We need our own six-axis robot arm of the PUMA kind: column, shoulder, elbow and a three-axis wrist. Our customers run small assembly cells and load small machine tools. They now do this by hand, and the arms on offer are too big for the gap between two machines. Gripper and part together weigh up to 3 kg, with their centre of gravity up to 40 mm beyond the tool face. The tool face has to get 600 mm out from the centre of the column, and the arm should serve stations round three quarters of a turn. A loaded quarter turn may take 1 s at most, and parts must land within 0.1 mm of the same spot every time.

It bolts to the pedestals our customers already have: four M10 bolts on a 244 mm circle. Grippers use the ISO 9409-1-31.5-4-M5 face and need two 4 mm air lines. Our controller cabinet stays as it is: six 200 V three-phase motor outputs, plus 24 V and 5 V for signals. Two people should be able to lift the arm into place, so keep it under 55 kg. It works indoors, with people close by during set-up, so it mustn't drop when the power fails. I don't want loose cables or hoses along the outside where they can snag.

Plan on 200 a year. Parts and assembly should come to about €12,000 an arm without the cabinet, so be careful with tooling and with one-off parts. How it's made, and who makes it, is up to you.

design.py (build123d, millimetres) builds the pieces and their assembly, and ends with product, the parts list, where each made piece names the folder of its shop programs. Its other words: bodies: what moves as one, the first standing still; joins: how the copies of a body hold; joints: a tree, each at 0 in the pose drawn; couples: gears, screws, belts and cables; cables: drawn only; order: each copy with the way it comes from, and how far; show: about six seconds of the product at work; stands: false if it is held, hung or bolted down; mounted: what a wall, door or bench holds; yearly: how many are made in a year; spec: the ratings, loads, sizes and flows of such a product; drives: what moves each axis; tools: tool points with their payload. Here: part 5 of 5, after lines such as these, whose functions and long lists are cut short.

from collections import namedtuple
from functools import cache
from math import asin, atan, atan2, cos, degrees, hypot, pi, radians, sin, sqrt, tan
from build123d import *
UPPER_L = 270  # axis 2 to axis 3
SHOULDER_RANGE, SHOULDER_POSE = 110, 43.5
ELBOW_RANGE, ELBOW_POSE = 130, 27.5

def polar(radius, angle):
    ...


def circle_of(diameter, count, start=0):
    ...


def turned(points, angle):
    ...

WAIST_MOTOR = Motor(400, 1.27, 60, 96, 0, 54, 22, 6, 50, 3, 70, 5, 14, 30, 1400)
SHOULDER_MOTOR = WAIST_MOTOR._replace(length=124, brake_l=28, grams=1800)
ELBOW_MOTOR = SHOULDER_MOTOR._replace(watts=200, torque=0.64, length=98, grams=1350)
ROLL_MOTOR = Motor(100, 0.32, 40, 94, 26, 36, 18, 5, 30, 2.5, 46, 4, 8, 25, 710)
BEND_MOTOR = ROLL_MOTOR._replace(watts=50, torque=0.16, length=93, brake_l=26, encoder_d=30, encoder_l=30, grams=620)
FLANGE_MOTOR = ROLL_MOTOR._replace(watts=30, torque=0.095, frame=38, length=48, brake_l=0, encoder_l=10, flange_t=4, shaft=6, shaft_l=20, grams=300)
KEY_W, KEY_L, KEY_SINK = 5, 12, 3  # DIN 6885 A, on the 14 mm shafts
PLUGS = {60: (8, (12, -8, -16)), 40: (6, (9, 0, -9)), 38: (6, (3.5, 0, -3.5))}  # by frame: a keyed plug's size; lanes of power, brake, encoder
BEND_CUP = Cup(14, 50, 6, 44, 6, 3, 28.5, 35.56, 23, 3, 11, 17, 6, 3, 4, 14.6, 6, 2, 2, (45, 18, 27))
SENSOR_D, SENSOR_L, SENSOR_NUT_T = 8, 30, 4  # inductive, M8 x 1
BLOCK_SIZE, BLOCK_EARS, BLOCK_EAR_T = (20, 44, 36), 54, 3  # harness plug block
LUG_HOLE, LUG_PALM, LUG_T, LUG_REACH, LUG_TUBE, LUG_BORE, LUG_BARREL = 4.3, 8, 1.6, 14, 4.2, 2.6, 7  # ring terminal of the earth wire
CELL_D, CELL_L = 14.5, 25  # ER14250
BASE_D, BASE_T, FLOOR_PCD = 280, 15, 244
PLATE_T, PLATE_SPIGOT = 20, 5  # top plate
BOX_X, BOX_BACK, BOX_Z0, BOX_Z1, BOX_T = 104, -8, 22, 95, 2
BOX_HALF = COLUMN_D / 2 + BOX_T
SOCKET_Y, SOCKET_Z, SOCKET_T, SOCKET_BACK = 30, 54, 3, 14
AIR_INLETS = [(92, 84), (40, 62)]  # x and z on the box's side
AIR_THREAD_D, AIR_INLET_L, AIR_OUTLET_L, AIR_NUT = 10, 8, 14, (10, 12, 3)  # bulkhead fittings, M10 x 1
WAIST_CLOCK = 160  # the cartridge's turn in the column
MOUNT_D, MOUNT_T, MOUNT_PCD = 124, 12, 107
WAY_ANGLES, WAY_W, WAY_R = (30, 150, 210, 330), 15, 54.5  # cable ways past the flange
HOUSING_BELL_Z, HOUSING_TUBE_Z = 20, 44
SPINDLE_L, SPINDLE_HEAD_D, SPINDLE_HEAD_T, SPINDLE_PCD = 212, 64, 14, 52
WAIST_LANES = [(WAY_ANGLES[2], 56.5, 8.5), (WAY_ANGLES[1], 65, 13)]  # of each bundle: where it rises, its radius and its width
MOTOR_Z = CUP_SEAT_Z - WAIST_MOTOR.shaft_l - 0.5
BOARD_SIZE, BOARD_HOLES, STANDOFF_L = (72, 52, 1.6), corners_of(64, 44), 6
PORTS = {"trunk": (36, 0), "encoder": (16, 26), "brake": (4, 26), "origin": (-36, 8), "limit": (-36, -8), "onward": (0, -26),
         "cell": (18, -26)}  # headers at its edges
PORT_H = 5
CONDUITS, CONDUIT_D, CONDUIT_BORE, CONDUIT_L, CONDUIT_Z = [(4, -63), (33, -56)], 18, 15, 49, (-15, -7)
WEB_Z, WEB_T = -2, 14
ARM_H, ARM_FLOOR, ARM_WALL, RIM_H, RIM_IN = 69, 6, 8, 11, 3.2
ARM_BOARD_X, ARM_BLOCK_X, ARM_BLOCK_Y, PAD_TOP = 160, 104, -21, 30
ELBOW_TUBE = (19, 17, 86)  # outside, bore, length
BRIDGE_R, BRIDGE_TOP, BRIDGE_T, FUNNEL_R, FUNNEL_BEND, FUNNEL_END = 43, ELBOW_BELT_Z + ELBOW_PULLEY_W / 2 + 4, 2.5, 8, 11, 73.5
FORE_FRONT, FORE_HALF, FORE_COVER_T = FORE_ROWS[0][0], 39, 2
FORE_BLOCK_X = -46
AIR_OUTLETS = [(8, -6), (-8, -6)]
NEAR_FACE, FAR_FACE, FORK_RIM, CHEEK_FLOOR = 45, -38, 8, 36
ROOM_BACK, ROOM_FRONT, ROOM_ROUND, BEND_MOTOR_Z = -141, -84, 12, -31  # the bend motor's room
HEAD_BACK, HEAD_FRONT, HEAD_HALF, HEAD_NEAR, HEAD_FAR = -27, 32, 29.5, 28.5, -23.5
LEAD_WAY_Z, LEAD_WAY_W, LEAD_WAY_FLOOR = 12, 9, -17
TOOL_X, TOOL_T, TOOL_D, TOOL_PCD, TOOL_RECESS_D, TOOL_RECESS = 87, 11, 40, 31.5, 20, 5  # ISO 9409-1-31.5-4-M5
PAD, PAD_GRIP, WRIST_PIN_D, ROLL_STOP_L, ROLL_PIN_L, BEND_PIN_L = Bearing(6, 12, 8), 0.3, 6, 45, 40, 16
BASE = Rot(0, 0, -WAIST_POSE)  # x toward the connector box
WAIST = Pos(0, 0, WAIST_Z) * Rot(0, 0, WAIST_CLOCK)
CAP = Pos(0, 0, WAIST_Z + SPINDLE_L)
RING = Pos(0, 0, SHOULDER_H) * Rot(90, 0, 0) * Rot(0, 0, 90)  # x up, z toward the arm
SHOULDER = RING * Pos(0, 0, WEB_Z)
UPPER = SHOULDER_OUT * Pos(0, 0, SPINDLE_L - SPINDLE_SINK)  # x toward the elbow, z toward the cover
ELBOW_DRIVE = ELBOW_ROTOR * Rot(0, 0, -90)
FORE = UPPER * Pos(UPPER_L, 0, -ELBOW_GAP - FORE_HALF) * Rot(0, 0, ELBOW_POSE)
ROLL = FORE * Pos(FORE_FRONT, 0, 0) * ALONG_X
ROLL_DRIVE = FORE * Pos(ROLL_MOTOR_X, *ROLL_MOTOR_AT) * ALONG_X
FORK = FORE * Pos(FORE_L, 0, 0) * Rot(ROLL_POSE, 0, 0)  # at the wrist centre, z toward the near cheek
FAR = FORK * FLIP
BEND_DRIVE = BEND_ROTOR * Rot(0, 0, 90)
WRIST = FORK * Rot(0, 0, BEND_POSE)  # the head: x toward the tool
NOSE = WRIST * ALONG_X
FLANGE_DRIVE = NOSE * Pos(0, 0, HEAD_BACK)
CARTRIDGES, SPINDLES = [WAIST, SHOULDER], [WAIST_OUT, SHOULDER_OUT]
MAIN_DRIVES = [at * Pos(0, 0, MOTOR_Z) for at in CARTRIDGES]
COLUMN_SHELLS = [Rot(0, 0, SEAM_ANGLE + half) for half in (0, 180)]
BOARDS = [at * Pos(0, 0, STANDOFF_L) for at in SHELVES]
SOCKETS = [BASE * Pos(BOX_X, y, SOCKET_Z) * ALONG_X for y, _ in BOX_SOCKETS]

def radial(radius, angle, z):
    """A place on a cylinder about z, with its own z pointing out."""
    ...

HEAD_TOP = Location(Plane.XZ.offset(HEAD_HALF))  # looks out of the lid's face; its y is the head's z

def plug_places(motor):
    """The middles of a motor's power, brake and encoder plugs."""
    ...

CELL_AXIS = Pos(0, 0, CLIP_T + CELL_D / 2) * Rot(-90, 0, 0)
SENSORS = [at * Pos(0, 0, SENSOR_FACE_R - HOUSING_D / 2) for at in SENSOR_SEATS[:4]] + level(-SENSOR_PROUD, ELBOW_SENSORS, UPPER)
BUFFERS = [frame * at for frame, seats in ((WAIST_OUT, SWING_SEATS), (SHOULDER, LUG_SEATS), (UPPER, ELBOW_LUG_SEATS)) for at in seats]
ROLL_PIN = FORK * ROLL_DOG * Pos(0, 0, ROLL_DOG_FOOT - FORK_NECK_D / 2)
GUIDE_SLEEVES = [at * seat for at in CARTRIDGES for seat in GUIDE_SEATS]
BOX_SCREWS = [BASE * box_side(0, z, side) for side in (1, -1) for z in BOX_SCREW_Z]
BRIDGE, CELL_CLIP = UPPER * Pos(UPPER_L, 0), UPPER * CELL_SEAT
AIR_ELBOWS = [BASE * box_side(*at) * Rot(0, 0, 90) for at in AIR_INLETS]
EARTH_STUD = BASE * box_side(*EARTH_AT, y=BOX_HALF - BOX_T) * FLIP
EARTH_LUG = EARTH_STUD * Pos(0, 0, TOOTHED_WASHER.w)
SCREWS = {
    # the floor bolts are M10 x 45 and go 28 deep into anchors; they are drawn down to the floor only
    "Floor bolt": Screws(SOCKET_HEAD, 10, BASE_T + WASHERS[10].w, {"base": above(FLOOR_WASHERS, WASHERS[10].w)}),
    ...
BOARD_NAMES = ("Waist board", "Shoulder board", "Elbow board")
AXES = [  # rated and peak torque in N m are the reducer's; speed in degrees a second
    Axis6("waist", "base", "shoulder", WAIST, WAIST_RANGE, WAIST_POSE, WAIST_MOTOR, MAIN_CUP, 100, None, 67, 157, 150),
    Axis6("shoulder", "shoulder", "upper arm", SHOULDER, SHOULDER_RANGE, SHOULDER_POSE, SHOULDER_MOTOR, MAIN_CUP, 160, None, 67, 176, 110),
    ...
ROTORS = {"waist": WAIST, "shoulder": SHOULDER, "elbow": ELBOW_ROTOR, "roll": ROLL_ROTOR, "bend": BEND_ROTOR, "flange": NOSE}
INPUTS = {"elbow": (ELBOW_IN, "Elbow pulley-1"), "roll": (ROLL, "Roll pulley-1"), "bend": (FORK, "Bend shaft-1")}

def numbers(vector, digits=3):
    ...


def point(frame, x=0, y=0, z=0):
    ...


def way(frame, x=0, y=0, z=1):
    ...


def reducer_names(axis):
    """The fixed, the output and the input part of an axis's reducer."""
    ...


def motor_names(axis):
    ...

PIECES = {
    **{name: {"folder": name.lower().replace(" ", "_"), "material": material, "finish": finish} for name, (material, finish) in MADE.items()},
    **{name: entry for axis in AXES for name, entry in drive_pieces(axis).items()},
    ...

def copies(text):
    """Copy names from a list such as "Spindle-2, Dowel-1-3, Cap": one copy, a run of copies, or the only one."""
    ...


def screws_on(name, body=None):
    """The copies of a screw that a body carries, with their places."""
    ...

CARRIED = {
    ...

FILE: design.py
    "upper arm": "Upper arm, Spindle-2, Spindle bearing inner ring-3-4, Lock nut-2, Clamp ring-2, Cup shim-2, Spindle shim-2, Shoulder flexspline, Elbow band, "
                 "Arm cover, Motor slide, Elbow stator, Elbow brake, Elbow encoder, Elbow belt, Elbow reducer housing, Elbow board, Standoff-9-12, "
                 "Harness plug-1, Proximity sensor-5-6, Sensor nut-5-6, Dowel-4, Arm bush, Slide washer-1-4, Tab washer-2, Buffer-5-6, "
                 "Elbow bridge, Cell clip, Backup cell",
    "elbow input": "Elbow reducer input, Elbow pulley",
    "elbow rotor": "Elbow rotor, Elbow motor pulley, Motor key-3, End washer-3",
    "forearm": "Forearm, Elbow reducer output, Forearm cover, Elbow tube, Elbow guide-1-2, Air outlet-1-2, Bulkhead nut-3-4, Roll bracket, "
               "Roll stator, Roll brake, Roll encoder, Roll belt, Roll reducer housing, Harness plug-2, Washer-1-2, Roll stop pin, Stop pad-1, Elbow shim",
    "roll input": "Roll reducer input, Roll pulley",
    "roll rotor": "Roll rotor, Roll motor pulley",
    "fork": "Fork, Roll reducer output, Roll tube, Roll bush, Near cover, Grommet, Far cover, Bend stator, Bend brake, Bend encoder, Bend belt, "
            "Bend sleeve, Input cover, Bend circular spline, Sleeve bearing inner ring, Sleeve shim, Pivot, Pivot bush, Pivot bearing inner ring, "
            "Belt bearing outer ring, Washer-3-4, Roll guide, Roll pin, Bend pin-1-2, Stop pad-2-4, Roll shim",
    "bend input": "Bend shaft, Bend key, Generator shim, Bend end washer, Bend nut, Bend wave generator, Belt bearing inner ring, Tail bearing inner ring",
    "bend rotor": "Bend rotor, Bend motor pulley",
    "head": "Head, Bend flexspline, Bend cup shim, Bend clamp, Sleeve bearing outer ring, Pivot bearing outer ring, Input bearing outer ring, "
            "Head lid, Front block, Front plate, Flange stator, Flange encoder, Flange circular spline, Flange bearing outer ring, Flange seal, "
            "Tail bearing outer ring",
    "flange rotor": "Flange rotor, Flange shaft, Flange wave generator, Input bearing inner ring",
    "flange": "Tool flange, Flange flexspline, Flange cup shim-1-2, Flange clamp, Flange hub, Flange bearing inner ring",
}
BODIES = {body: copies(text) + [copy for name in SCREWS for copy, _ in screws_on(name, body)] for body, text in CARRIED.items()}

JOINS = [[*copies(pair), kind] for kind, pairs in {
    "weld": ["Column tube, Base flange", "Top plate, Column tube",  # from inside, through the base and the register, so that no bead shows
             "Box plate-1, Connector box", "Box plate-2, Connector box"],  # tight all round, and dressed
    "press": ["Dowel-1, Top plate", "Dowel-2, Shoulder housing", "Dowel-3, Spindle-1", "Dowel-4, Spindle-2", "Dowel-5, Cap",
              "Conduit-1, Cap", "Conduit-2, Cap", "Flange seal, Front plate", "Harness bush-1, Top plate", "Harness bush-2, Top plate",
              "Arm bush, Upper arm", "Roll bush, Fork", "Pivot bush, Pivot", "Sleeve bearing outer ring, Head", "Pivot bearing outer ring, Head",
              "Roll stop pin, Forearm", "Roll pin, Fork", "Bend pin-1, Fork", "Bend pin-2, Fork",
              *[f"Stop pad-{k}, {pin}" for k, pin in enumerate(copies("Roll stop pin, Roll pin, Bend pin-1-2"), 1)],
              *[f"{part}-{k}, {seat}-{k}" for k in (1, 2) for part, seat in (("Spindle seal", "Spindle housing"), ("Input seal", "Motor plate"))],
              *[f"Spindle bearing {ring} ring-{k}, {seat}-{(k + 1) // 2}" for k in (1, 2, 3, 4)
                for ring, seat in (("outer", "Spindle housing"), ("inner", "Spindle"))]],
    # epoxy; the stop pin and the small bearings take retaining compound
    "glue": ["Elbow tube, Forearm", "Elbow guide-1, Elbow tube", "Elbow guide-2, Elbow tube", "Roll tube, Fork", "Roll guide, Roll tube",
             "Box seal-1, Box plate-1", "Box seal-2, Box plate-2", "Stop pin, Spindle housing-1", "Belt bearing outer ring, Input cover",
             "Tail bearing outer ring, Bend clamp", "Input bearing outer ring, Head", "Input bearing inner ring, Flange shaft"],
    "tie": ["Cable tie-1, Waist guide", "Cable tie-2, Waist guide", "Cable tie-3, Conduit-1", "Cable tie-4, Conduit-2"],
    "clamp": ["Cell clip, Backup cell"],
}.items() for pair in pairs]


def hinge(name, on, moves, frame, **more):
    return {"name": name, "type": "hinge", "on": on, "moves": moves, "at": point(frame), "axis": way(frame), **more}


JOINTS, COUPLES, DRIVES = [], [], []
for axis in AXES:
    rotor, title = f"{axis.joint} rotor", axis.joint.title()
    _, output, generator = (f"{name}-1" for name in reducer_names(axis))
    JOINTS += [hinge(axis.joint, axis.on, axis.moves, axis.frame, range=[-axis.range - axis.pose, axis.range - axis.pose]),
               hinge(rotor, axis.on, rotor, ROTORS[axis.joint])]
    fast = f"{axis.joint} input" if axis.belt else rotor
    COUPLES.append({"follows": fast, "drive": axis.joint, "ratio": -axis.ratio, "between": [generator, output], "unit": True})
    if axis.belt:
        frame, pulley = INPUTS[axis.joint]
        JOINTS.append(hinge(fast, axis.on, fast, frame))
        COUPLES.append({"follows": rotor, "drive": fast, "between": [f"{title} motor pulley-1", pulley], "belt": f"{title} belt-1"})
    DRIVES.append({"joint": axis.joint, "by": [f"{title} stator-1", f"{title} rotor-1"], "rated": axis.rated, "peak": axis.peak, "speed": axis.speed,
                   "brake": bool(axis.motor.brake_l)})


# ---------------------------------------------------------------- order of assembly

# The cup sets are packed with grease, and the flat joints round them take anaerobic sealant; the lock nuts are drawn up with a peg socket.
# The sleeve shim is picked 0.02 to 0.04 thicker than the gap that is measured with the head pushed home on the pivot.
# The shims of elbow and roll cling in their recesses on a film of oil, holes in line; the diamonds bite through it.
# The elbow screws are drawn up crosswise to 3 N m and the fork screws to 1.3, which the castings bear under their heads.
# The harness is drawn in with its contacts crimped on but out of their housings, and they are clicked in afterwards; a release tool frees them again.
# In service each belt, board and motor comes out from behind its own cover, the waist board through the column's window;
# only the waist motor needs the robot unbolted, as it leaves through the base. Two dowels in the floor put it back in its place.


def first(text):
    return [{"put": copies(text)}]


def put(text, frame, side=(0, 0, 1), travel=300):
    """Pieces, or a group named with @, that come in straight from one side of a frame."""
    return [{"put": [text] if text[0] == "@" else copies(text), "from": way(frame, *side), "travel": travel}]


def drive_in(name, body=None, travel=300, only=None):
    """Screws, along their own axes; those that point the same way go in one step."""
    steps = {}
    for copy, at in screws_on(name, body):
        if only is None or copy in copies(only):
            steps.setdefault(tuple(way(at)), []).append(copy)
    return [{"put": names, "from": list(side), "travel": travel} for side, names in steps.items()]


def group(name, *steps):
    return [{"group": name, "steps": sum(steps, [])}]


def lay_in(name, frame, lift, away):
    """A key: along the shaft, then down into its keyway."""
    return [{"put": [name], "path": [way(frame, 0, lift, 0), way(frame, z=away)]}]


def belt_on(name):
    return [{"put": copies(name), "in_place": "wound"}]


def tie_on(text):
    return [{"put": copies(text), "in_place": "tied"}]


def buffer_steps(pair):
    return [step for k in (2 * pair - 1, 2 * pair) for step in put(f"Buffer-{k}", BUFFERS[k - 1])]


BELOW, AHEAD = (0, 0, -1), (1, 0, 0)


def board_steps(k, body):
    return put(f"Standoff-{4 * k - 3}-{4 * k}", BOARDS[k - 1]) + put(BOARD_NAMES[k - 1], BOARDS[k - 1]) + drive_in("Board screw", body)


def sensor_steps(k):
    pair = f"{2 * k - 1}-{2 * k}"
    return put(f"Proximity sensor-{pair}", SENSORS[2 * k - 1]) + put(f"Sensor nut-{pair}", SENSORS[2 * k - 1])


def waist_spindle_steps():
    """Cap and shoulder housing are screwed to the bare spindle, where a straight driver reaches the neck's screws."""
    return (group("swing stop", first("Swing stop"), buffer_steps(1))
            + group("waist spindle", first("Spindle-1"), put("Dowel-3", CAP), put("Spindle shim-1", CAP), put("Cap", CAP), drive_in("Spindle screw", "shoulder"), put("Dowel-5", CAP),
                    put("Conduit-1-2", CAP), tie_on("Cable tie-3-4"), put("Shoulder housing", CAP), drive_in("Neck screw"), put("@swing stop", CAP, BELOW)))


def cartridge_steps(k, before, spindle, mount_screw):
    """The drive of axis 1 or 2, built on the bench and bolted in, and its junction board."""
    axis, at = AXES[k - 1], CARTRIDGES[k - 1]
    ring, cup, generator = reducer_names(axis)
    lower, upper = (f"Spindle bearing outer ring-{n}, Spindle bearing inner ring-{n}" for n in (2 * k - 1, 2 * k))
    motor = group(
        f"{axis.joint} motor", first(f"Motor plate-{k}"), put(f"Input seal-{k}", at), put(", ".join(motor_names(axis)), at, BELOW),
        drive_in("Motor screw", axis.on),
        put(f"Input spacer-{k}", at), lay_in(f"Motor key-{k}", at, KEY_W, 100), put(generator, at), put(f"End washer-{k}", at),
        drive_in("Shaft end screw", f"{axis.joint} rotor"))
    cartridge = group(
        f"{axis.joint} cartridge", first(f"Spindle housing-{k}"), drive_in("Track plug", axis.on), put(f"{axis.joint.title()} guide", at),
        *[put(f"Guide sleeve-{n}", GUIDE_SLEEVES[n - 1], travel=30) for n in (2 * k - 1, 2 * k)],
        drive_in("Guide screw", axis.on), before, put(upper, at), put(f"Spindle seal-{k}", at),
        spindle, put(lower, at, BELOW), put(f"Tab washer-{k}", at, BELOW), put(f"Lock nut-{k}", at, BELOW),
        put(f"Cup shim-{k}", at, BELOW), put(cup, at, BELOW), put(f"Clamp ring-{k}", at, BELOW),
        drive_in("Cup screw", axis.moves), put(ring, at, BELOW), drive_in("Ring screw", axis.on), put(f"@{axis.joint} motor", at, BELOW),
        drive_in("Plate screw", axis.on), sensor_steps(k))
    board = group(f"{axis.joint} board", first(f"Board bracket-{k}"), board_steps(k, axis.on))
    return (motor + cartridge + board + put(f"Dowel-{k}", at) + put(f"@{axis.joint} cartridge", at, travel=500) + drive_in(mount_screw)
            + put(f"@{axis.joint} board", at, BELOW) + drive_in("Bracket screw", axis.on))


ORDER = [
    *first("Base flange"), *put("Column tube", BASE), *put("Top plate", BASE), *put("Harness bush-1-2", BASE), *waist_spindle_steps(),
    *cartridge_steps(1, put("Stop pin", WAIST), put("@waist spindle", WAIST), "Column screw"), *tie_on("Cable tie-1-2"),
    *put("Floor washer-1-4", BASE), *drive_in("Floor bolt", travel=60),
    *group("box", first("Connector box"), put("Box plate-1", BASE, BELOW), put("Box plate-2", BASE), put("Box seal-1-2", BASE, (-1, 0, 0)),
           put("Power socket, Cable socket", BASE, AHEAD), drive_in("Socket screw"), put("Socket nut-1-8", SOCKETS[0], BELOW),
           put("Air inlet-1-2", AIR_ELBOWS[0]), put("Bulkhead nut-1-2", AIR_ELBOWS[0], BELOW, 20), put("Washer-5", AIR_ELBOWS[0]), drive_in("Earth screw"),
           *[put(name, EARTH_STUD, travel=30) for name in ("Toothed washer-5", "Earth lug", "Earth lock washer", "Earth nut")]),
    {"put": ["@box"], "path": [way(BASE, z=12), way(BASE, 200, 0, 0)]},
    *put("Toothed washer-1-2", BOX_SCREWS[0]), *put("Toothed washer-3-4", BOX_SCREWS[2]), *drive_in("Box screw"),

    *cartridge_steps(2, buffer_steps(2), put("Spindle-2", SHOULDER) + put("Dowel-4", SHOULDER), "Mount screw"),
    *put("Rear cover", RING, BELOW), *put("Upper shell", RING), *put("Lower shell", RING), *drive_in("Barrel screw", travel=12),
    *group("column shell", first("Column shell-1"), put("Seam strip-1", COLUMN_SHELLS[0]), drive_in("Shell screw", only="Shell screw-3-4"),
           put("Seam strip-2", COLUMN_SHELLS[0]), drive_in("Shell screw", only="Shell screw-5-6")),
    *put("@column shell", COLUMN_SHELLS[0], (0, 1, 0)), *put("Column shell-2", COLUMN_SHELLS[1], (0, 1, 0)),
    *drive_in("Shell screw", only="Shell screw-1-2, Shell screw-7-12"), *drive_in("Index screw", "shoulder"),

    *group("elbow motor", first("Motor slide"), put("Elbow rotor, Elbow stator, Elbow encoder, Elbow brake", UPPER, BELOW), drive_in("Elbow motor screw"),
           put("Motor key-3", UPPER, (0, 1, 0)), put("Elbow motor pulley", UPPER), put("End washer-3", UPPER), drive_in("Shaft end screw", "elbow rotor")),
    *group("cell", first("Backup cell"), put("Cell clip", UPPER, AHEAD)),
    *group("arm", first("Upper arm"), buffer_steps(3), put("Arm bush", UPPER),
           put("Elbow reducer housing, Elbow reducer output, Elbow reducer input", UPPER, BELOW),
           drive_in("Reducer screw", "upper arm"), put("Elbow pulley", UPPER), drive_in("Elbow pulley screw"), sensor_steps(3), board_steps(3, "upper arm"),
           put("@cell", UPPER), drive_in("Clip screw"),
           put("Harness plug-1", UPPER), drive_in("Block screw", "upper arm"), put("@elbow motor", UPPER), put("Slide washer-1-4", UPPER),
           drive_in("Slide screw"),
           put("Elbow band", UPPER), drive_in("Band screw")),
    *put("Spindle shim-2", UPPER), *put("@arm", UPPER), *drive_in("Spindle screw", "upper arm"), *belt_on("Elbow belt"), *put("Elbow bridge", UPPER), *drive_in("Bridge screw"),

    *group("forearm", first("Forearm"), put("Elbow tube", FORE), put("Elbow guide-1", FORE), put("Elbow guide-2", FORE, BELOW), drive_in("Sensor dog"),
           drive_in("Index screw", "forearm"), put("Elbow shim", FORE)),
    *put("@forearm", FORE, BELOW), *drive_in("Elbow screw"),
    *group("roll reducer", first("Roll reducer housing, Roll reducer output, Roll reducer input"), put("Roll pulley", ROLL, BELOW),
           drive_in("Roll pulley screw")),
    *put("@roll reducer", ROLL), *drive_in("Reducer screw", "forearm"), *put("Roll stop pin", ROLL), *put("Stop pad-1", ROLL),
    *group("roll motor", first("Roll bracket"), put("Roll rotor, Roll stator, Roll encoder, Roll brake", ROLL, BELOW), drive_in("Roll motor screw"),
           put("Roll motor pulley", ROLL),
           drive_in("Pulley set screw", "roll rotor")),
    *put("@roll motor", FORE, BELOW), *put("Washer-1-2", FORE, BELOW), *drive_in("Roll bracket screw"), *belt_on("Roll belt"),
    *put("Harness plug-2", FORE, BELOW), *drive_in("Block screw", "forearm"),

    *group("fork", first("Fork"), put("Roll tube", ROLL, BELOW), put("Roll guide", ROLL, BELOW), put("Roll bush", ROLL),
           put("Roll pin", ROLL_PIN), put("Stop pad-2", ROLL_PIN), put("Bend pin-1-2", FAR),
           [{"put": copies("Stop pad-3-4"), "path": [way(FORK, z=2 * PAD.w), way(FORK, 200, 0, 0)]}], put("Roll shim", ROLL, BELOW)),
    *put("@fork", ROLL), *drive_in("Fork screw"),
    *put("Bend rotor, Bend stator, Bend encoder, Bend brake", FORK), *put("Washer-3-4", FAR), *drive_in("Bend motor screw"), *put("Bend motor pulley", FAR),
    *drive_in("Pulley set screw", "bend rotor", 20),
    *group("nose", first("Front plate"), put("Flange seal", NOSE), put("Flange bearing outer ring, Flange bearing inner ring", NOSE, BELOW),
           put("Tool flange", NOSE), put("Flange cup shim-2", NOSE, BELOW), put("Flange hub", NOSE, BELOW), put("Front block", NOSE, BELOW),
           put("Flange cup shim-1", NOSE, BELOW), put("Flange flexspline", NOSE, BELOW), put("Flange clamp", NOSE, BELOW),
           drive_in("Flange cup screw"), put("Flange circular spline", NOSE, BELOW), drive_in("Flange ring screw")),
    *group("head", first("Head"), put("Input bearing outer ring, Input bearing inner ring", NOSE), put("Flange shaft", NOSE, BELOW),
           put("Flange rotor, Flange stator, Flange encoder", NOSE, BELOW), drive_in("Flange motor screw"), drive_in("Coupling set screw"),
           put("Flange wave generator", NOSE), drive_in("Generator set screw"), put("@nose", NOSE), drive_in("Nose screw"),
           put("Pivot bearing outer ring, Pivot bearing inner ring", FORK), put("Sleeve bearing outer ring, Sleeve bearing inner ring", FAR)),
    *put("@head", WRIST, AHEAD), *put("Pivot", FORK), *drive_in("Pivot screw"), *put("Pivot bush", FORK),
    *put("Sleeve shim", FAR), *put("Bend sleeve", FAR), *drive_in("Sleeve screw"),
    *group("bend clamp", first("Bend clamp"), put("Tail bearing outer ring, Tail bearing inner ring", FAR)),
    *put("Bend cup shim", FAR), *put("Bend flexspline", FAR), *put("@bend clamp", FAR), *drive_in("Bend cup screw"), *put("Bend circular spline", FAR),
    *group("bend input", first("Input cover"), put("Belt bearing outer ring, Belt bearing inner ring", FAR, BELOW),
           put("Bend shaft", FAR), put("Generator shim", FAR, BELOW),
           lay_in("Bend key-1", FAR, BEND_CUP.key, -50), put("Bend wave generator", FAR, BELOW),
           put("Bend end washer", FAR, BELOW), put("Bend nut", FAR, BELOW)),
    *put("@bend input", FAR), *drive_in("Bend ring screw"), *belt_on("Bend belt"),

    *put("Head lid", WRIST * HEAD_TOP), *drive_in("Lid screw"), *put("Far cover", FAR), *drive_in("Far cover screw"),
    *group("near cover", first("Near cover"), put("Grommet", FORK)), *put("@near cover", FORK), *drive_in("Near cover screw"),
    *group("forearm cover", first("Forearm cover"), put("Air outlet-1-2", FORE, BELOW), put("Bulkhead nut-3-4", FORE)), *put("@forearm cover", FORE, BELOW),
    *drive_in("Forearm cover screw"), *put("Arm cover", UPPER), *drive_in("Cover screw"),
]

# ---------------------------------------------------------------- cables

BEND_RATIO = 3.25  # bend radius to diameter
POWER, SIGNAL, AIR, EARTH = "black rubber", "grey plastic", "blue plastic", "green plastic"


def bends(corners, radius, step=1000):
    """Points and directions along a run of corners, each rounded; no two points lie more than step apart."""
    corners = [Vector(corner) for corner in corners]
    run = [(corners[0], (corners[1] - corners[0]).normalized())]
    for corner, after in zip(corners[1:], corners[2:] + [None]):
        start, heading = run[-1]
        onward = heading if after is None else (after - corner).normalized()
        half = radians(heading.get_angle(onward)) / 2
        cut = radius * tan(half) if half > 0.3 else min(4 * radius * tan(half), (corner - start).length / 2)
        straight = (corner - start).length - cut
        count = int(straight / step) + 1 if straight > 1 else 0
        run += [(start + heading * straight * k / count, heading) for k in range(1, count + 1)]
        if cut < 0.5:
            run[-1] = (run[-1][0], onward)
            continue
        inward, count = (onward - heading * onward.dot(heading)).normalized(), int(half / 0.2) + 1
        for turn in (2 * half * k / count for k in range(1, count + 1)):
            run.append((corner - heading * cut + (heading * sin(turn) + inward * (1 - cos(turn))) * cut / tan(half), heading * cos(turn) + inward * sin(turn)))
    return run


def at_frame(frame, *points):
    return [(frame * Pos(*p)).position for p in points]


def coiled(frame, corners, radius):
    """The same round a frame's axis; the corners are angle, height and radius."""
    mean = sum(r for _, _, r in corners) / len(corners)
    run = []
    for spot, heading in bends([(radians(angle) * mean, z, r) for angle, z, r in corners], radius, 0.7 * mean):
        here = frame * radial(spot.Z, degrees(spot.X / mean), spot.Y)
        run.append((here.position, Vector(way(here, heading.X * spot.Z / mean, heading.Y, heading.Z)).normalized()))
    return run


def cable(d, finish, *legs):
    """Each leg is a body and either a run of points, or corners that are still to be rounded."""
    through = []
    for body, leg in legs:
        for spot, heading in leg if isinstance(leg[0], tuple) else bends(leg, BEND_RATIO * d):
            if not through or (spot - Vector(through[-1][1])).length > 1:
                through.append([body, numbers(spot, 2), numbers(heading)])
    return {"d": d, "finish": finish, "through": through}


def plug_end(frame, motor, which, x=0, z=0):
    """The middle of one face of a motor's plug."""
    half = PLUGS[motor.frame][0] / 2
    return at_frame(frame * plug_places(motor)[which], (x * half, 0, z * half))


def port(k, name, lead=0):
    """The mouth of a header on a junction board, or a point so far in front of it."""
    x, y = PORTS[name]
    return at_frame(BOARDS[k], (x + lead * int(2 * x / BOARD_SIZE[0]), y + lead * int(2 * y / BOARD_SIZE[1]), PORT_H))


def from_socket(side, y, z, *corners):
    return at_frame(BASE, (BOX_X - SOCKET_BACK, side * SOCKET_Y + y, SOCKET_Z + z), *[(x, side * SOCKET_Y + y, SOCKET_Z + z) for x in corners])


WAIST_LOOP_Z, WAIST_LOOP_TURN, WAIST_LOOP_R, LANE_CHANGE = (91, 148), 325, 25, 36
SHOULDER_LOOP_Z, SHOULDER_LOOP_TURN, SHOULDER_LOOP_R = (113, 162), 135, 24


def up_the_column(start, k, shift, lift):
    """From the base up through the top plate and past a saddle, round a rolling loop in the waist guide and into conduit k."""
    (rise, lane, _), (x, y), (low, high) = WAIST_LANES[k], CONDUITS[k], WAIST_LOOP_Z
    end, way_r, r, conduit_r = (degrees(atan2(y, x)) - WAIST_CLOCK) % 360, WAY_R + lift, lane + lift, hypot(x, y) + lift
    way_in, rise, turn, end = (angle + degrees(shift / at) for angle, at in ((rise, way_r), (rise, r), (WAIST_LOOP_TURN, r), (end, conduit_r)))
    low, high = low - shift, high + shift
    loop = coiled(WAIST, [(way_in, -PLATE_T, way_r), (way_in, MOUNT_T / 2, way_r), (rise, HOUSING_TUBE_Z, r), (rise, low, r), (turn, low, r), (turn, high, r),
                          (end + LANE_CHANGE, high, r), (end, high, conduit_r), (end, SPINDLE_L, conduit_r)], WAIST_LOOP_R)
    foot = loop[0][0]
    return [("base", start + [Vector(foot.X, foot.Y, start[-1].Z), foot]), *split_loop(loop, "base", "shoulder", (low + high) / 2, WAIST)]


def split_loop(loop, fixed, moving, height, frame):
    below = [station for station in loop if (frame.inverse() * Pos(station[0])).position.Z < height]
    return [(fixed, below), (moving, loop[len(below):])]


def in_barrel(legs):
    """Where a cable's run so far ends inside its conduit, in the shoulder cartridge's frame."""
    return tuple((SHOULDER.inverse() * Pos(legs[-1][1][-1][0])).position)


def round_the_shoulder(legs, d, depth, r):
    """Out of the conduit, round a rolling loop on the shoulder guide and through the slot into the upper arm."""
    (x, y, z), (low, high) = in_barrel(legs), SHOULDER_LOOP_Z
    start = degrees(atan2(y, -depth))
    loop = coiled(SHOULDER, [(start, low - 27, hypot(depth, y)), (start, low, r), (SHOULDER_LOOP_TURN, low, r), (SHOULDER_LOOP_TURN, high, r),
                             (SHOULDER_POSE, high, r), (SHOULDER_POSE, SPINDLE_L, r)], SHOULDER_LOOP_R)
    return legs + [("shoulder", at_frame(SHOULDER, (x, y, z), (-depth, y, z), (-depth, y, z + BEND_RATIO * d))),
                   *split_loop(loop[2:], "shoulder", "upper arm", (low + high) / 2, SHOULDER)]


def through_the_web(legs, angle):
    x, y, z = in_barrel(legs)
    return at_frame(SHOULDER, (x, y, z), (-39, y, z), (*polar(WAY_R, angle), MOUNT_T + 3), (*polar(WAY_R, angle), -WEB_T))

ELBOW_TWIST, OVER_BRIDGE = 90 - ELBOW_POSE, BRIDGE_TOP + 3.8


def down_the_elbow(corners, x, y, onward):
    """Over the bridge and down the tube, in which the bundle twists freely; x and y are a cable's place in the bundle."""
    (top_x, top_y), = turned([(x, y)], ELBOW_TWIST + ELBOW_POSE)
    mouth = [(UPPER_L + top_x, top_y, z) for z in (corners[-1][2], FUNNEL_END)]
    tube = [((FORE * Rot(0, 0, ELBOW_TWIST * k / 3) * Pos(x, y, FORE_HALF + k * ELBOW_TUBE[2] / 4)).position, Vector(way(FORE, z=-1))) for k in (2, 1)]
    return [("upper arm", at_frame(UPPER, *corners, *mouth)), ("upper arm", tube[:1]), ("forearm", tube[1:]),
            ("forearm", at_frame(FORE, (x, y, FORE_HALF), *onward))]


def air_line(k, start):
    side, r, (x, y), over = (1, -1)[k], (59.5, 64)[k], AIR_OUTLETS[k], BRIDGE_TOP + 2.2
    legs = round_the_shoulder(up_the_column(start, 1, 2.1 * side, 3.6), 4, 46, r)
    arm = [(r, 0, ARM_FLOOR), (r, 0, 88 - 5 * k), (110, 11 * side, over), (230, 11 * side, over), (252, 29 * side, over), (UPPER_L + 4.3, 29 * side, over)]
    return cable(4, AIR, *legs, *down_the_elbow(arm, 2.2 * side, -4.3, [(2.2 * side, -4.3, 18), (x, y, -10), (x, y, AIR_OUTLET_L - FORE_HALF)]))


def board_leads(k):
    """Encoder, brake and sensors of axis 1 or 2, to their junction board."""
    axis, drive, at, leads = AXES[k], MAIN_DRIVES[k], CARTRIDGES[k], []
    for which, name, d in ((2, "encoder", 4), (1, "brake", 3))[:k + 1]:
        leads.append(cable(d, SIGNAL, (axis.on, plug_end(drive, axis.motor, which, z=-1) + port(k, name, 16) + port(k, name))))
    for sensor, name, side in zip(SENSORS[2 * k:], ("origin", "limit"), (1, -1)):
        skew, height = side * (4 * k - 2), (at.inverse() * sensor).position.Z
        x, y = polar(WAY_R, WAY_ANGLES[3] + skew)
        run = at_frame(sensor, (0, 0, SENSOR_L), (0, 0, SENSOR_L + 19)) + at_frame(at, (*polar(60.5, WAY_ANGLES[3] + 2 * skew), height + 2),
                                                                                   (x, y, 28 + 14 * k), (x, y, MOTOR_Z))
        leads.append(cable(3, SIGNAL, (axis.on, run + port(k, name, 11) + port(k, name))))
    return leads


ARM_BLOCK_BACK, ARM_BLOCK_FRONT = ARM_BLOCK_X - BLOCK_SIZE[0] / 2, ARM_BLOCK_X + BLOCK_SIZE[0] / 2
FORE_BLOCK_FRONT, LEAD_Z, LEAD_X = FORE_BLOCK_X + BLOCK_SIZE[0] / 2, PAD_TOP + STANDOFF_L + PORT_H, ROOM_BACK + 7.5


def elbow_lead(d, finish, which, start):
    end = plug_end(ELBOW_DRIVE, ELBOW_MOTOR, which, z=1)
    return cable(d, finish, ("upper arm", start + [end[0] + Vector(way(UPPER)) * (LEAD_Z - (UPPER.inverse() * Pos(end[0])).position.Z)] + end))


def wrist_lead(finish, height, k, onward, *legs):
    """From the forearm's harness plug through the roll tube into the fork; k is the lead's place in the bundle."""
    y, z = circle_of(5.2, 5, 36)[k]
    forearm = at_frame(FORE, (FORE_BLOCK_FRONT, -16, height), (10, -16, height), (44, y - 0.7, z), (75, y, z))
    return cable(3, finish, ("forearm", forearm), ("fork", at_frame(FORK, (ROOM_BACK - 15, y, z), (LEAD_X, y, z)) + onward), *legs)


def round_the_bend_motor(side, z, which):
    end = plug_end(BEND_DRIVE, BEND_MOTOR, which, x=side)
    x, _, height = (FORK.inverse() * Pos(end[0])).position
    return at_frame(FORK, (LEAD_X, 25.5 * side, z), (x, 25.5 * side, height)) + end


def flange_lead(finish, height, k, side, which):
    """Along the near cheek, round a slack bight under the cover's boss, and through the pivot and the head's pocket to the flange motor."""
    floor, lane, end = CHEEK_FLOOR + 4, LEAD_WAY_Z - 2 * side, plug_end(FLANGE_DRIVE, FLANGE_MOTOR, which, z=1)
    cheek = at_frame(FORK, (LEAD_X, 2.5 * side, floor), (-122, 22 * side, floor), (-20, 22.5 * side, floor + 1), (20, 22.5 * side, floor + 6),
                     (20, 2 * side, floor + 9), (0, 2 * side, floor + 9), (0, 2 * side, CHEEK_FLOOR))
    head = at_frame(WRIST, (2 * side, 0, HEAD_NEAR - 3), (2 * side, 0, lane), (-8, -22, lane), (HEAD_BACK - 4, -22, lane))
    return wrist_lead(finish, height, k, cheek, ("head", head + end))


SHOULDER_POWER = up_the_column(from_socket(1, 8, -2, 66), 1, -3.05, -1.7)
SHOULDER_SIGNAL = up_the_column(from_socket(-1, 8, 6, 66), 1, 3.05, -1.7)
SHOULDER_PLUG = plug_places(SHOULDER_MOTOR)[0].position
PLUG_ANGLE, PLUG_R = degrees(atan2(SHOULDER_PLUG.Y, SHOULDER_PLUG.X)), hypot(SHOULDER_PLUG.X, SHOULDER_PLUG.Y)
WAIST_PLUG = plug_end(MAIN_DRIVES[0], WAIST_MOTOR, 0, z=-1)
CABLES = [
    cable(3, EARTH, ("base", from_socket(1, 10, -11, 78) + at_frame(EARTH_LUG, (30, 0, LUG_TUBE / 2), (LUG_REACH, 0, LUG_TUBE / 2)))),
    cable(6, POWER, ("base", from_socket(1, -4, 13, 70) + [Vector(WAIST_PLUG[0].X, WAIST_PLUG[0].Y, SOCKET_Z + 13)] + WAIST_PLUG)),
    cable(6, SIGNAL, ("base", from_socket(-1, 4, 14, 66) + at_frame(BASE, (44, -58, 89)) + port(0, "trunk", 26) + port(0, "trunk"))),
    *board_leads(0),
    cable(6, POWER, *SHOULDER_POWER, ("shoulder", through_the_web(SHOULDER_POWER, WAY_ANGLES[2] - 3.3)), ("shoulder", coiled(SHOULDER, [
        (WAY_ANGLES[2] - 3.3, -WEB_T, WAY_R), (WAY_ANGLES[2] - 3.3, -42, WAY_R), (PLUG_ANGLE, -66, 46),
        (PLUG_ANGLE, MOTOR_Z + SHOULDER_PLUG.Z + 4, PLUG_R)], 24))),
    cable(6, SIGNAL, *SHOULDER_SIGNAL, ("shoulder", through_the_web(SHOULDER_SIGNAL, WAY_ANGLES[2] + 3.3) + port(1, "trunk", 21) + port(1, "trunk"))),
    *board_leads(1),
    cable(7, POWER, *round_the_shoulder(up_the_column(from_socket(1, -6, -6, 60), 0, 3.55, 0), 7, 46, 46),
          ("upper arm", at_frame(UPPER, (46, 0, ARM_FLOOR), (46, 0, 56), (62, -36, 56), (ARM_BLOCK_BACK, -36, 56)))),
    cable(7, SIGNAL, *round_the_shoulder(up_the_column(from_socket(-1, -4, -13, 70), 0, -3.55, 0), 7, 52, 53.5),
          ("upper arm", at_frame(UPPER, (53.5, 0, ARM_FLOOR), (53.5, 0, 58), (96, 55, 54)) + port(2, "trunk", 23) + port(2, "trunk"))),
    air_line(0, at_frame(BASE, (AIR_INLETS[0][0], BOX_HALF - AIR_INLET_L, AIR_INLETS[0][1]), (AIR_INLETS[0][0], 38, AIR_INLETS[0][1]),
                         (60, 38, AIR_INLETS[0][1]), (10, -25, 72), (-2, -60, 72))),
    air_line(1, at_frame(BASE, (AIR_INLETS[1][0], BOX_HALF - AIR_INLET_L, AIR_INLETS[1][1]), (AIR_INLETS[1][0], 69, AIR_INLETS[1][1]), (-58, -26, 58))),
    elbow_lead(5, POWER, 0, at_frame(UPPER, (ARM_BLOCK_BACK, -38, LEAD_Z), (-30, -38, LEAD_Z), (-75, -12, LEAD_Z))),
    elbow_lead(3, SIGNAL, 1, port(2, "brake") + at_frame(UPPER, (90, 8, LEAD_Z))),
    elbow_lead(4, SIGNAL, 2, port(2, "encoder")),
    cable(3, SIGNAL, ("upper arm", at_frame(SENSORS[4], (0, 0, SENSOR_L), (0, 0, LEAD_Z + 5)) + at_frame(UPPER, (190, -52, LEAD_Z + 5))
                      + port(2, "origin", 16) + port(2, "origin"))),
    cable(3, SIGNAL, ("upper arm", at_frame(SENSORS[5], (0, 0, SENSOR_L), (0, 0, LEAD_Z), (0, -30, LEAD_Z)) + at_frame(UPPER, (190, -47, LEAD_Z))
                      + port(2, "limit", 11) + port(2, "limit"))),
    cable(2, SIGNAL, ("upper arm", at_frame(CELL_CLIP * CELL_AXIS, (0, 0, CELL_L / 2), (0, 0, CELL_L / 2 + 6)) + port(2, "cell", 8) + port(2, "cell"))),
    cable(6, POWER, *down_the_elbow([(ARM_BLOCK_FRONT, -12, 58), (140, -12, 58), (195, -3.1, OVER_BRIDGE)], -3.1, 2, [(-3.1, 2, 8), (FORE_BLOCK_FRONT, 2, 8)])),
    cable(6, SIGNAL, *down_the_elbow([(ARM_BOARD_X - PORTS["onward"][1], 0, LEAD_Z), (207, 3.1, LEAD_Z), (207, 3.1, OVER_BRIDGE)],
                                     3.1, 2, [(3.1, 2, 1), (FORE_BLOCK_FRONT, 2, 1)])),
    cable(4, POWER, ("forearm", at_frame(FORE, (FORE_BLOCK_FRONT, 18, 14), (-26, 18, 14), (-4, 34, 7.4)) + plug_end(ROLL_DRIVE, ROLL_MOTOR, 0, z=-1))),
    cable(4, SIGNAL, ("forearm", at_frame(FORE, (FORE_BLOCK_FRONT, 14, 7.4)) + plug_end(ROLL_DRIVE, ROLL_MOTOR, 2, z=-1))),
    cable(3, SIGNAL, ("forearm", at_frame(FORE, (FORE_BLOCK_FRONT, 20, 7.4)) + plug_end(ROLL_DRIVE, ROLL_MOTOR, 1, z=-1))),
    wrist_lead(POWER, 0, 4, round_the_bend_motor(1, -2, 0)),
    wrist_lead(SIGNAL, 8, 0, round_the_bend_motor(1, 12, 1)),
    wrist_lead(SIGNAL, -4, 3, round_the_bend_motor(-1, -2, 2)),
    flange_lead(POWER, 4, 2, -1, 0),
    flange_lead(SIGNAL, 12, 1, 1, 2),
]

product = {
    "name": "Six-axis PUMA-type robot arm, 3 kg",
    "yearly": 200,
    "pieces": PIECES,
    "bodies": BODIES,
    "joins": JOINS,
    "joints": JOINTS,
    "couples": COUPLES,
    "drives": DRIVES,
    "tools": [{"on": "Tool flange-1", "at": point(NOSE, z=TOOL_X), "payload_kg": 3}],
    # Electrics. The controller stands in a cabinet of its own; its two cables end at the sockets of the connector box.
    # Rails: six 200 V three-phase outputs of its servo drivers, on 0.75 to 0.2 mm2 cores, by the power socket (19 of its 24 contacts);
    #   24 V 2 A for brakes and sensors and 5 V 1.2 A for encoders, by the signal socket (33 of its 37 contacts);
    #   3.6 V for the wrist's encoders from the backup cell in the upper arm, by the elbow board, so that they keep count with the cables off;
    #   earth, from the power socket to the stud in the box, from there by toothed washers on bare metal to box and column, and by a core of each
    #   power cable to each motor's frame, so that no link is earthed through a bearing. The breaker and the fuses are in the cabinet.
    # Each driver's current is limited to its reducer's peak torque (4.9, 3.5, 2.9, 0.9, 1.5 and 0.66 A), and its I2t trip to the reducer's rated torque.
    # The encoders of axes 1 to 3 send their pole tracks U, V and W on the lines of A, B and Z at power-up, so each driver holds before its brake opens.
    # Axis 1: motor by its own power cable; encoder, origin and limit sensor to its counter and inputs by the waist board and its signal cable.
    # Axis 2: the same by the shoulder board, which also carries the brake's output and its clamp, a diode and a Zener diode in series.
    # Axis 3: motor by the arm power cable and harness plug 1; encoder, brake and both sensors by the elbow board and the arm signal cable.
    # Axes 4 to 6: motors by the wrist power cable; the absolute encoders' serial bus and the brakes of axes 4 and 5, on one output, by the wrist signal cable; both go to
    #   harness plug 2, and from there a lead to each. Zero is found again on the roll's mastering pin, a stop of the bend and the flange's pin hole.
    # The stop button and the limit sensors make the drivers brake at full torque; 0.3 s later, or at once if the mains fail, the two contactors drop.
    #   That cuts the brakes' 24 V, so the springs close them, and shorts each motor through resistors, which brakes axes 1 and 6 dynamically.
    # Through the joints each cable is a bundle of loose, fine-stranded ETFE cores in a braided sleeve, which wraps rather than twists; it is drawn round.
    # There is no fan: a motor and its brake lose about 20 W, which leave through flange and casting and warm them by some 12 K.
    # The lamps on the boards show origin, limit and 24 V while the sensors are set, with the covers off.
    "cables": CABLES,
    "order": ORDER,  # the harness is drawn in and plugged before shells, box and covers close; the order has no step for cables
    "show": [
        {"move": {"waist": 45, "shoulder": 25, "elbow": 35, "roll": 34, "bend": 20}, "seconds": 1.3},
        {"move": {"shoulder": -15, "elbow": 45, "bend": 50}, "seconds": 0.8},
        {"move": {"waist": -90, "shoulder": 10, "elbow": 20, "roll": 110, "flange": 180}, "seconds": 1.5},
        {"move": {"shoulder": 30, "elbow": 45, "roll": 34, "bend": 5, "flange": 400}, "seconds": 1},
        {"move": {"waist": 0, "shoulder": 0, "elbow": 0, "roll": 0, "bend": 0, "flange": 0}, "seconds": 1.6},
    ],
    "stands": False,
    "mounted": ["Base flange-1", *copies("Floor bolt-1-4")],
    "spec": {"grams": 46000,
             "volts": 200, "mates": [["Tool flange-1", f"PCD {TOOL_PCD}"], ["Base flange-1", f"PCD {FLOOR_PCD}"]]},
}
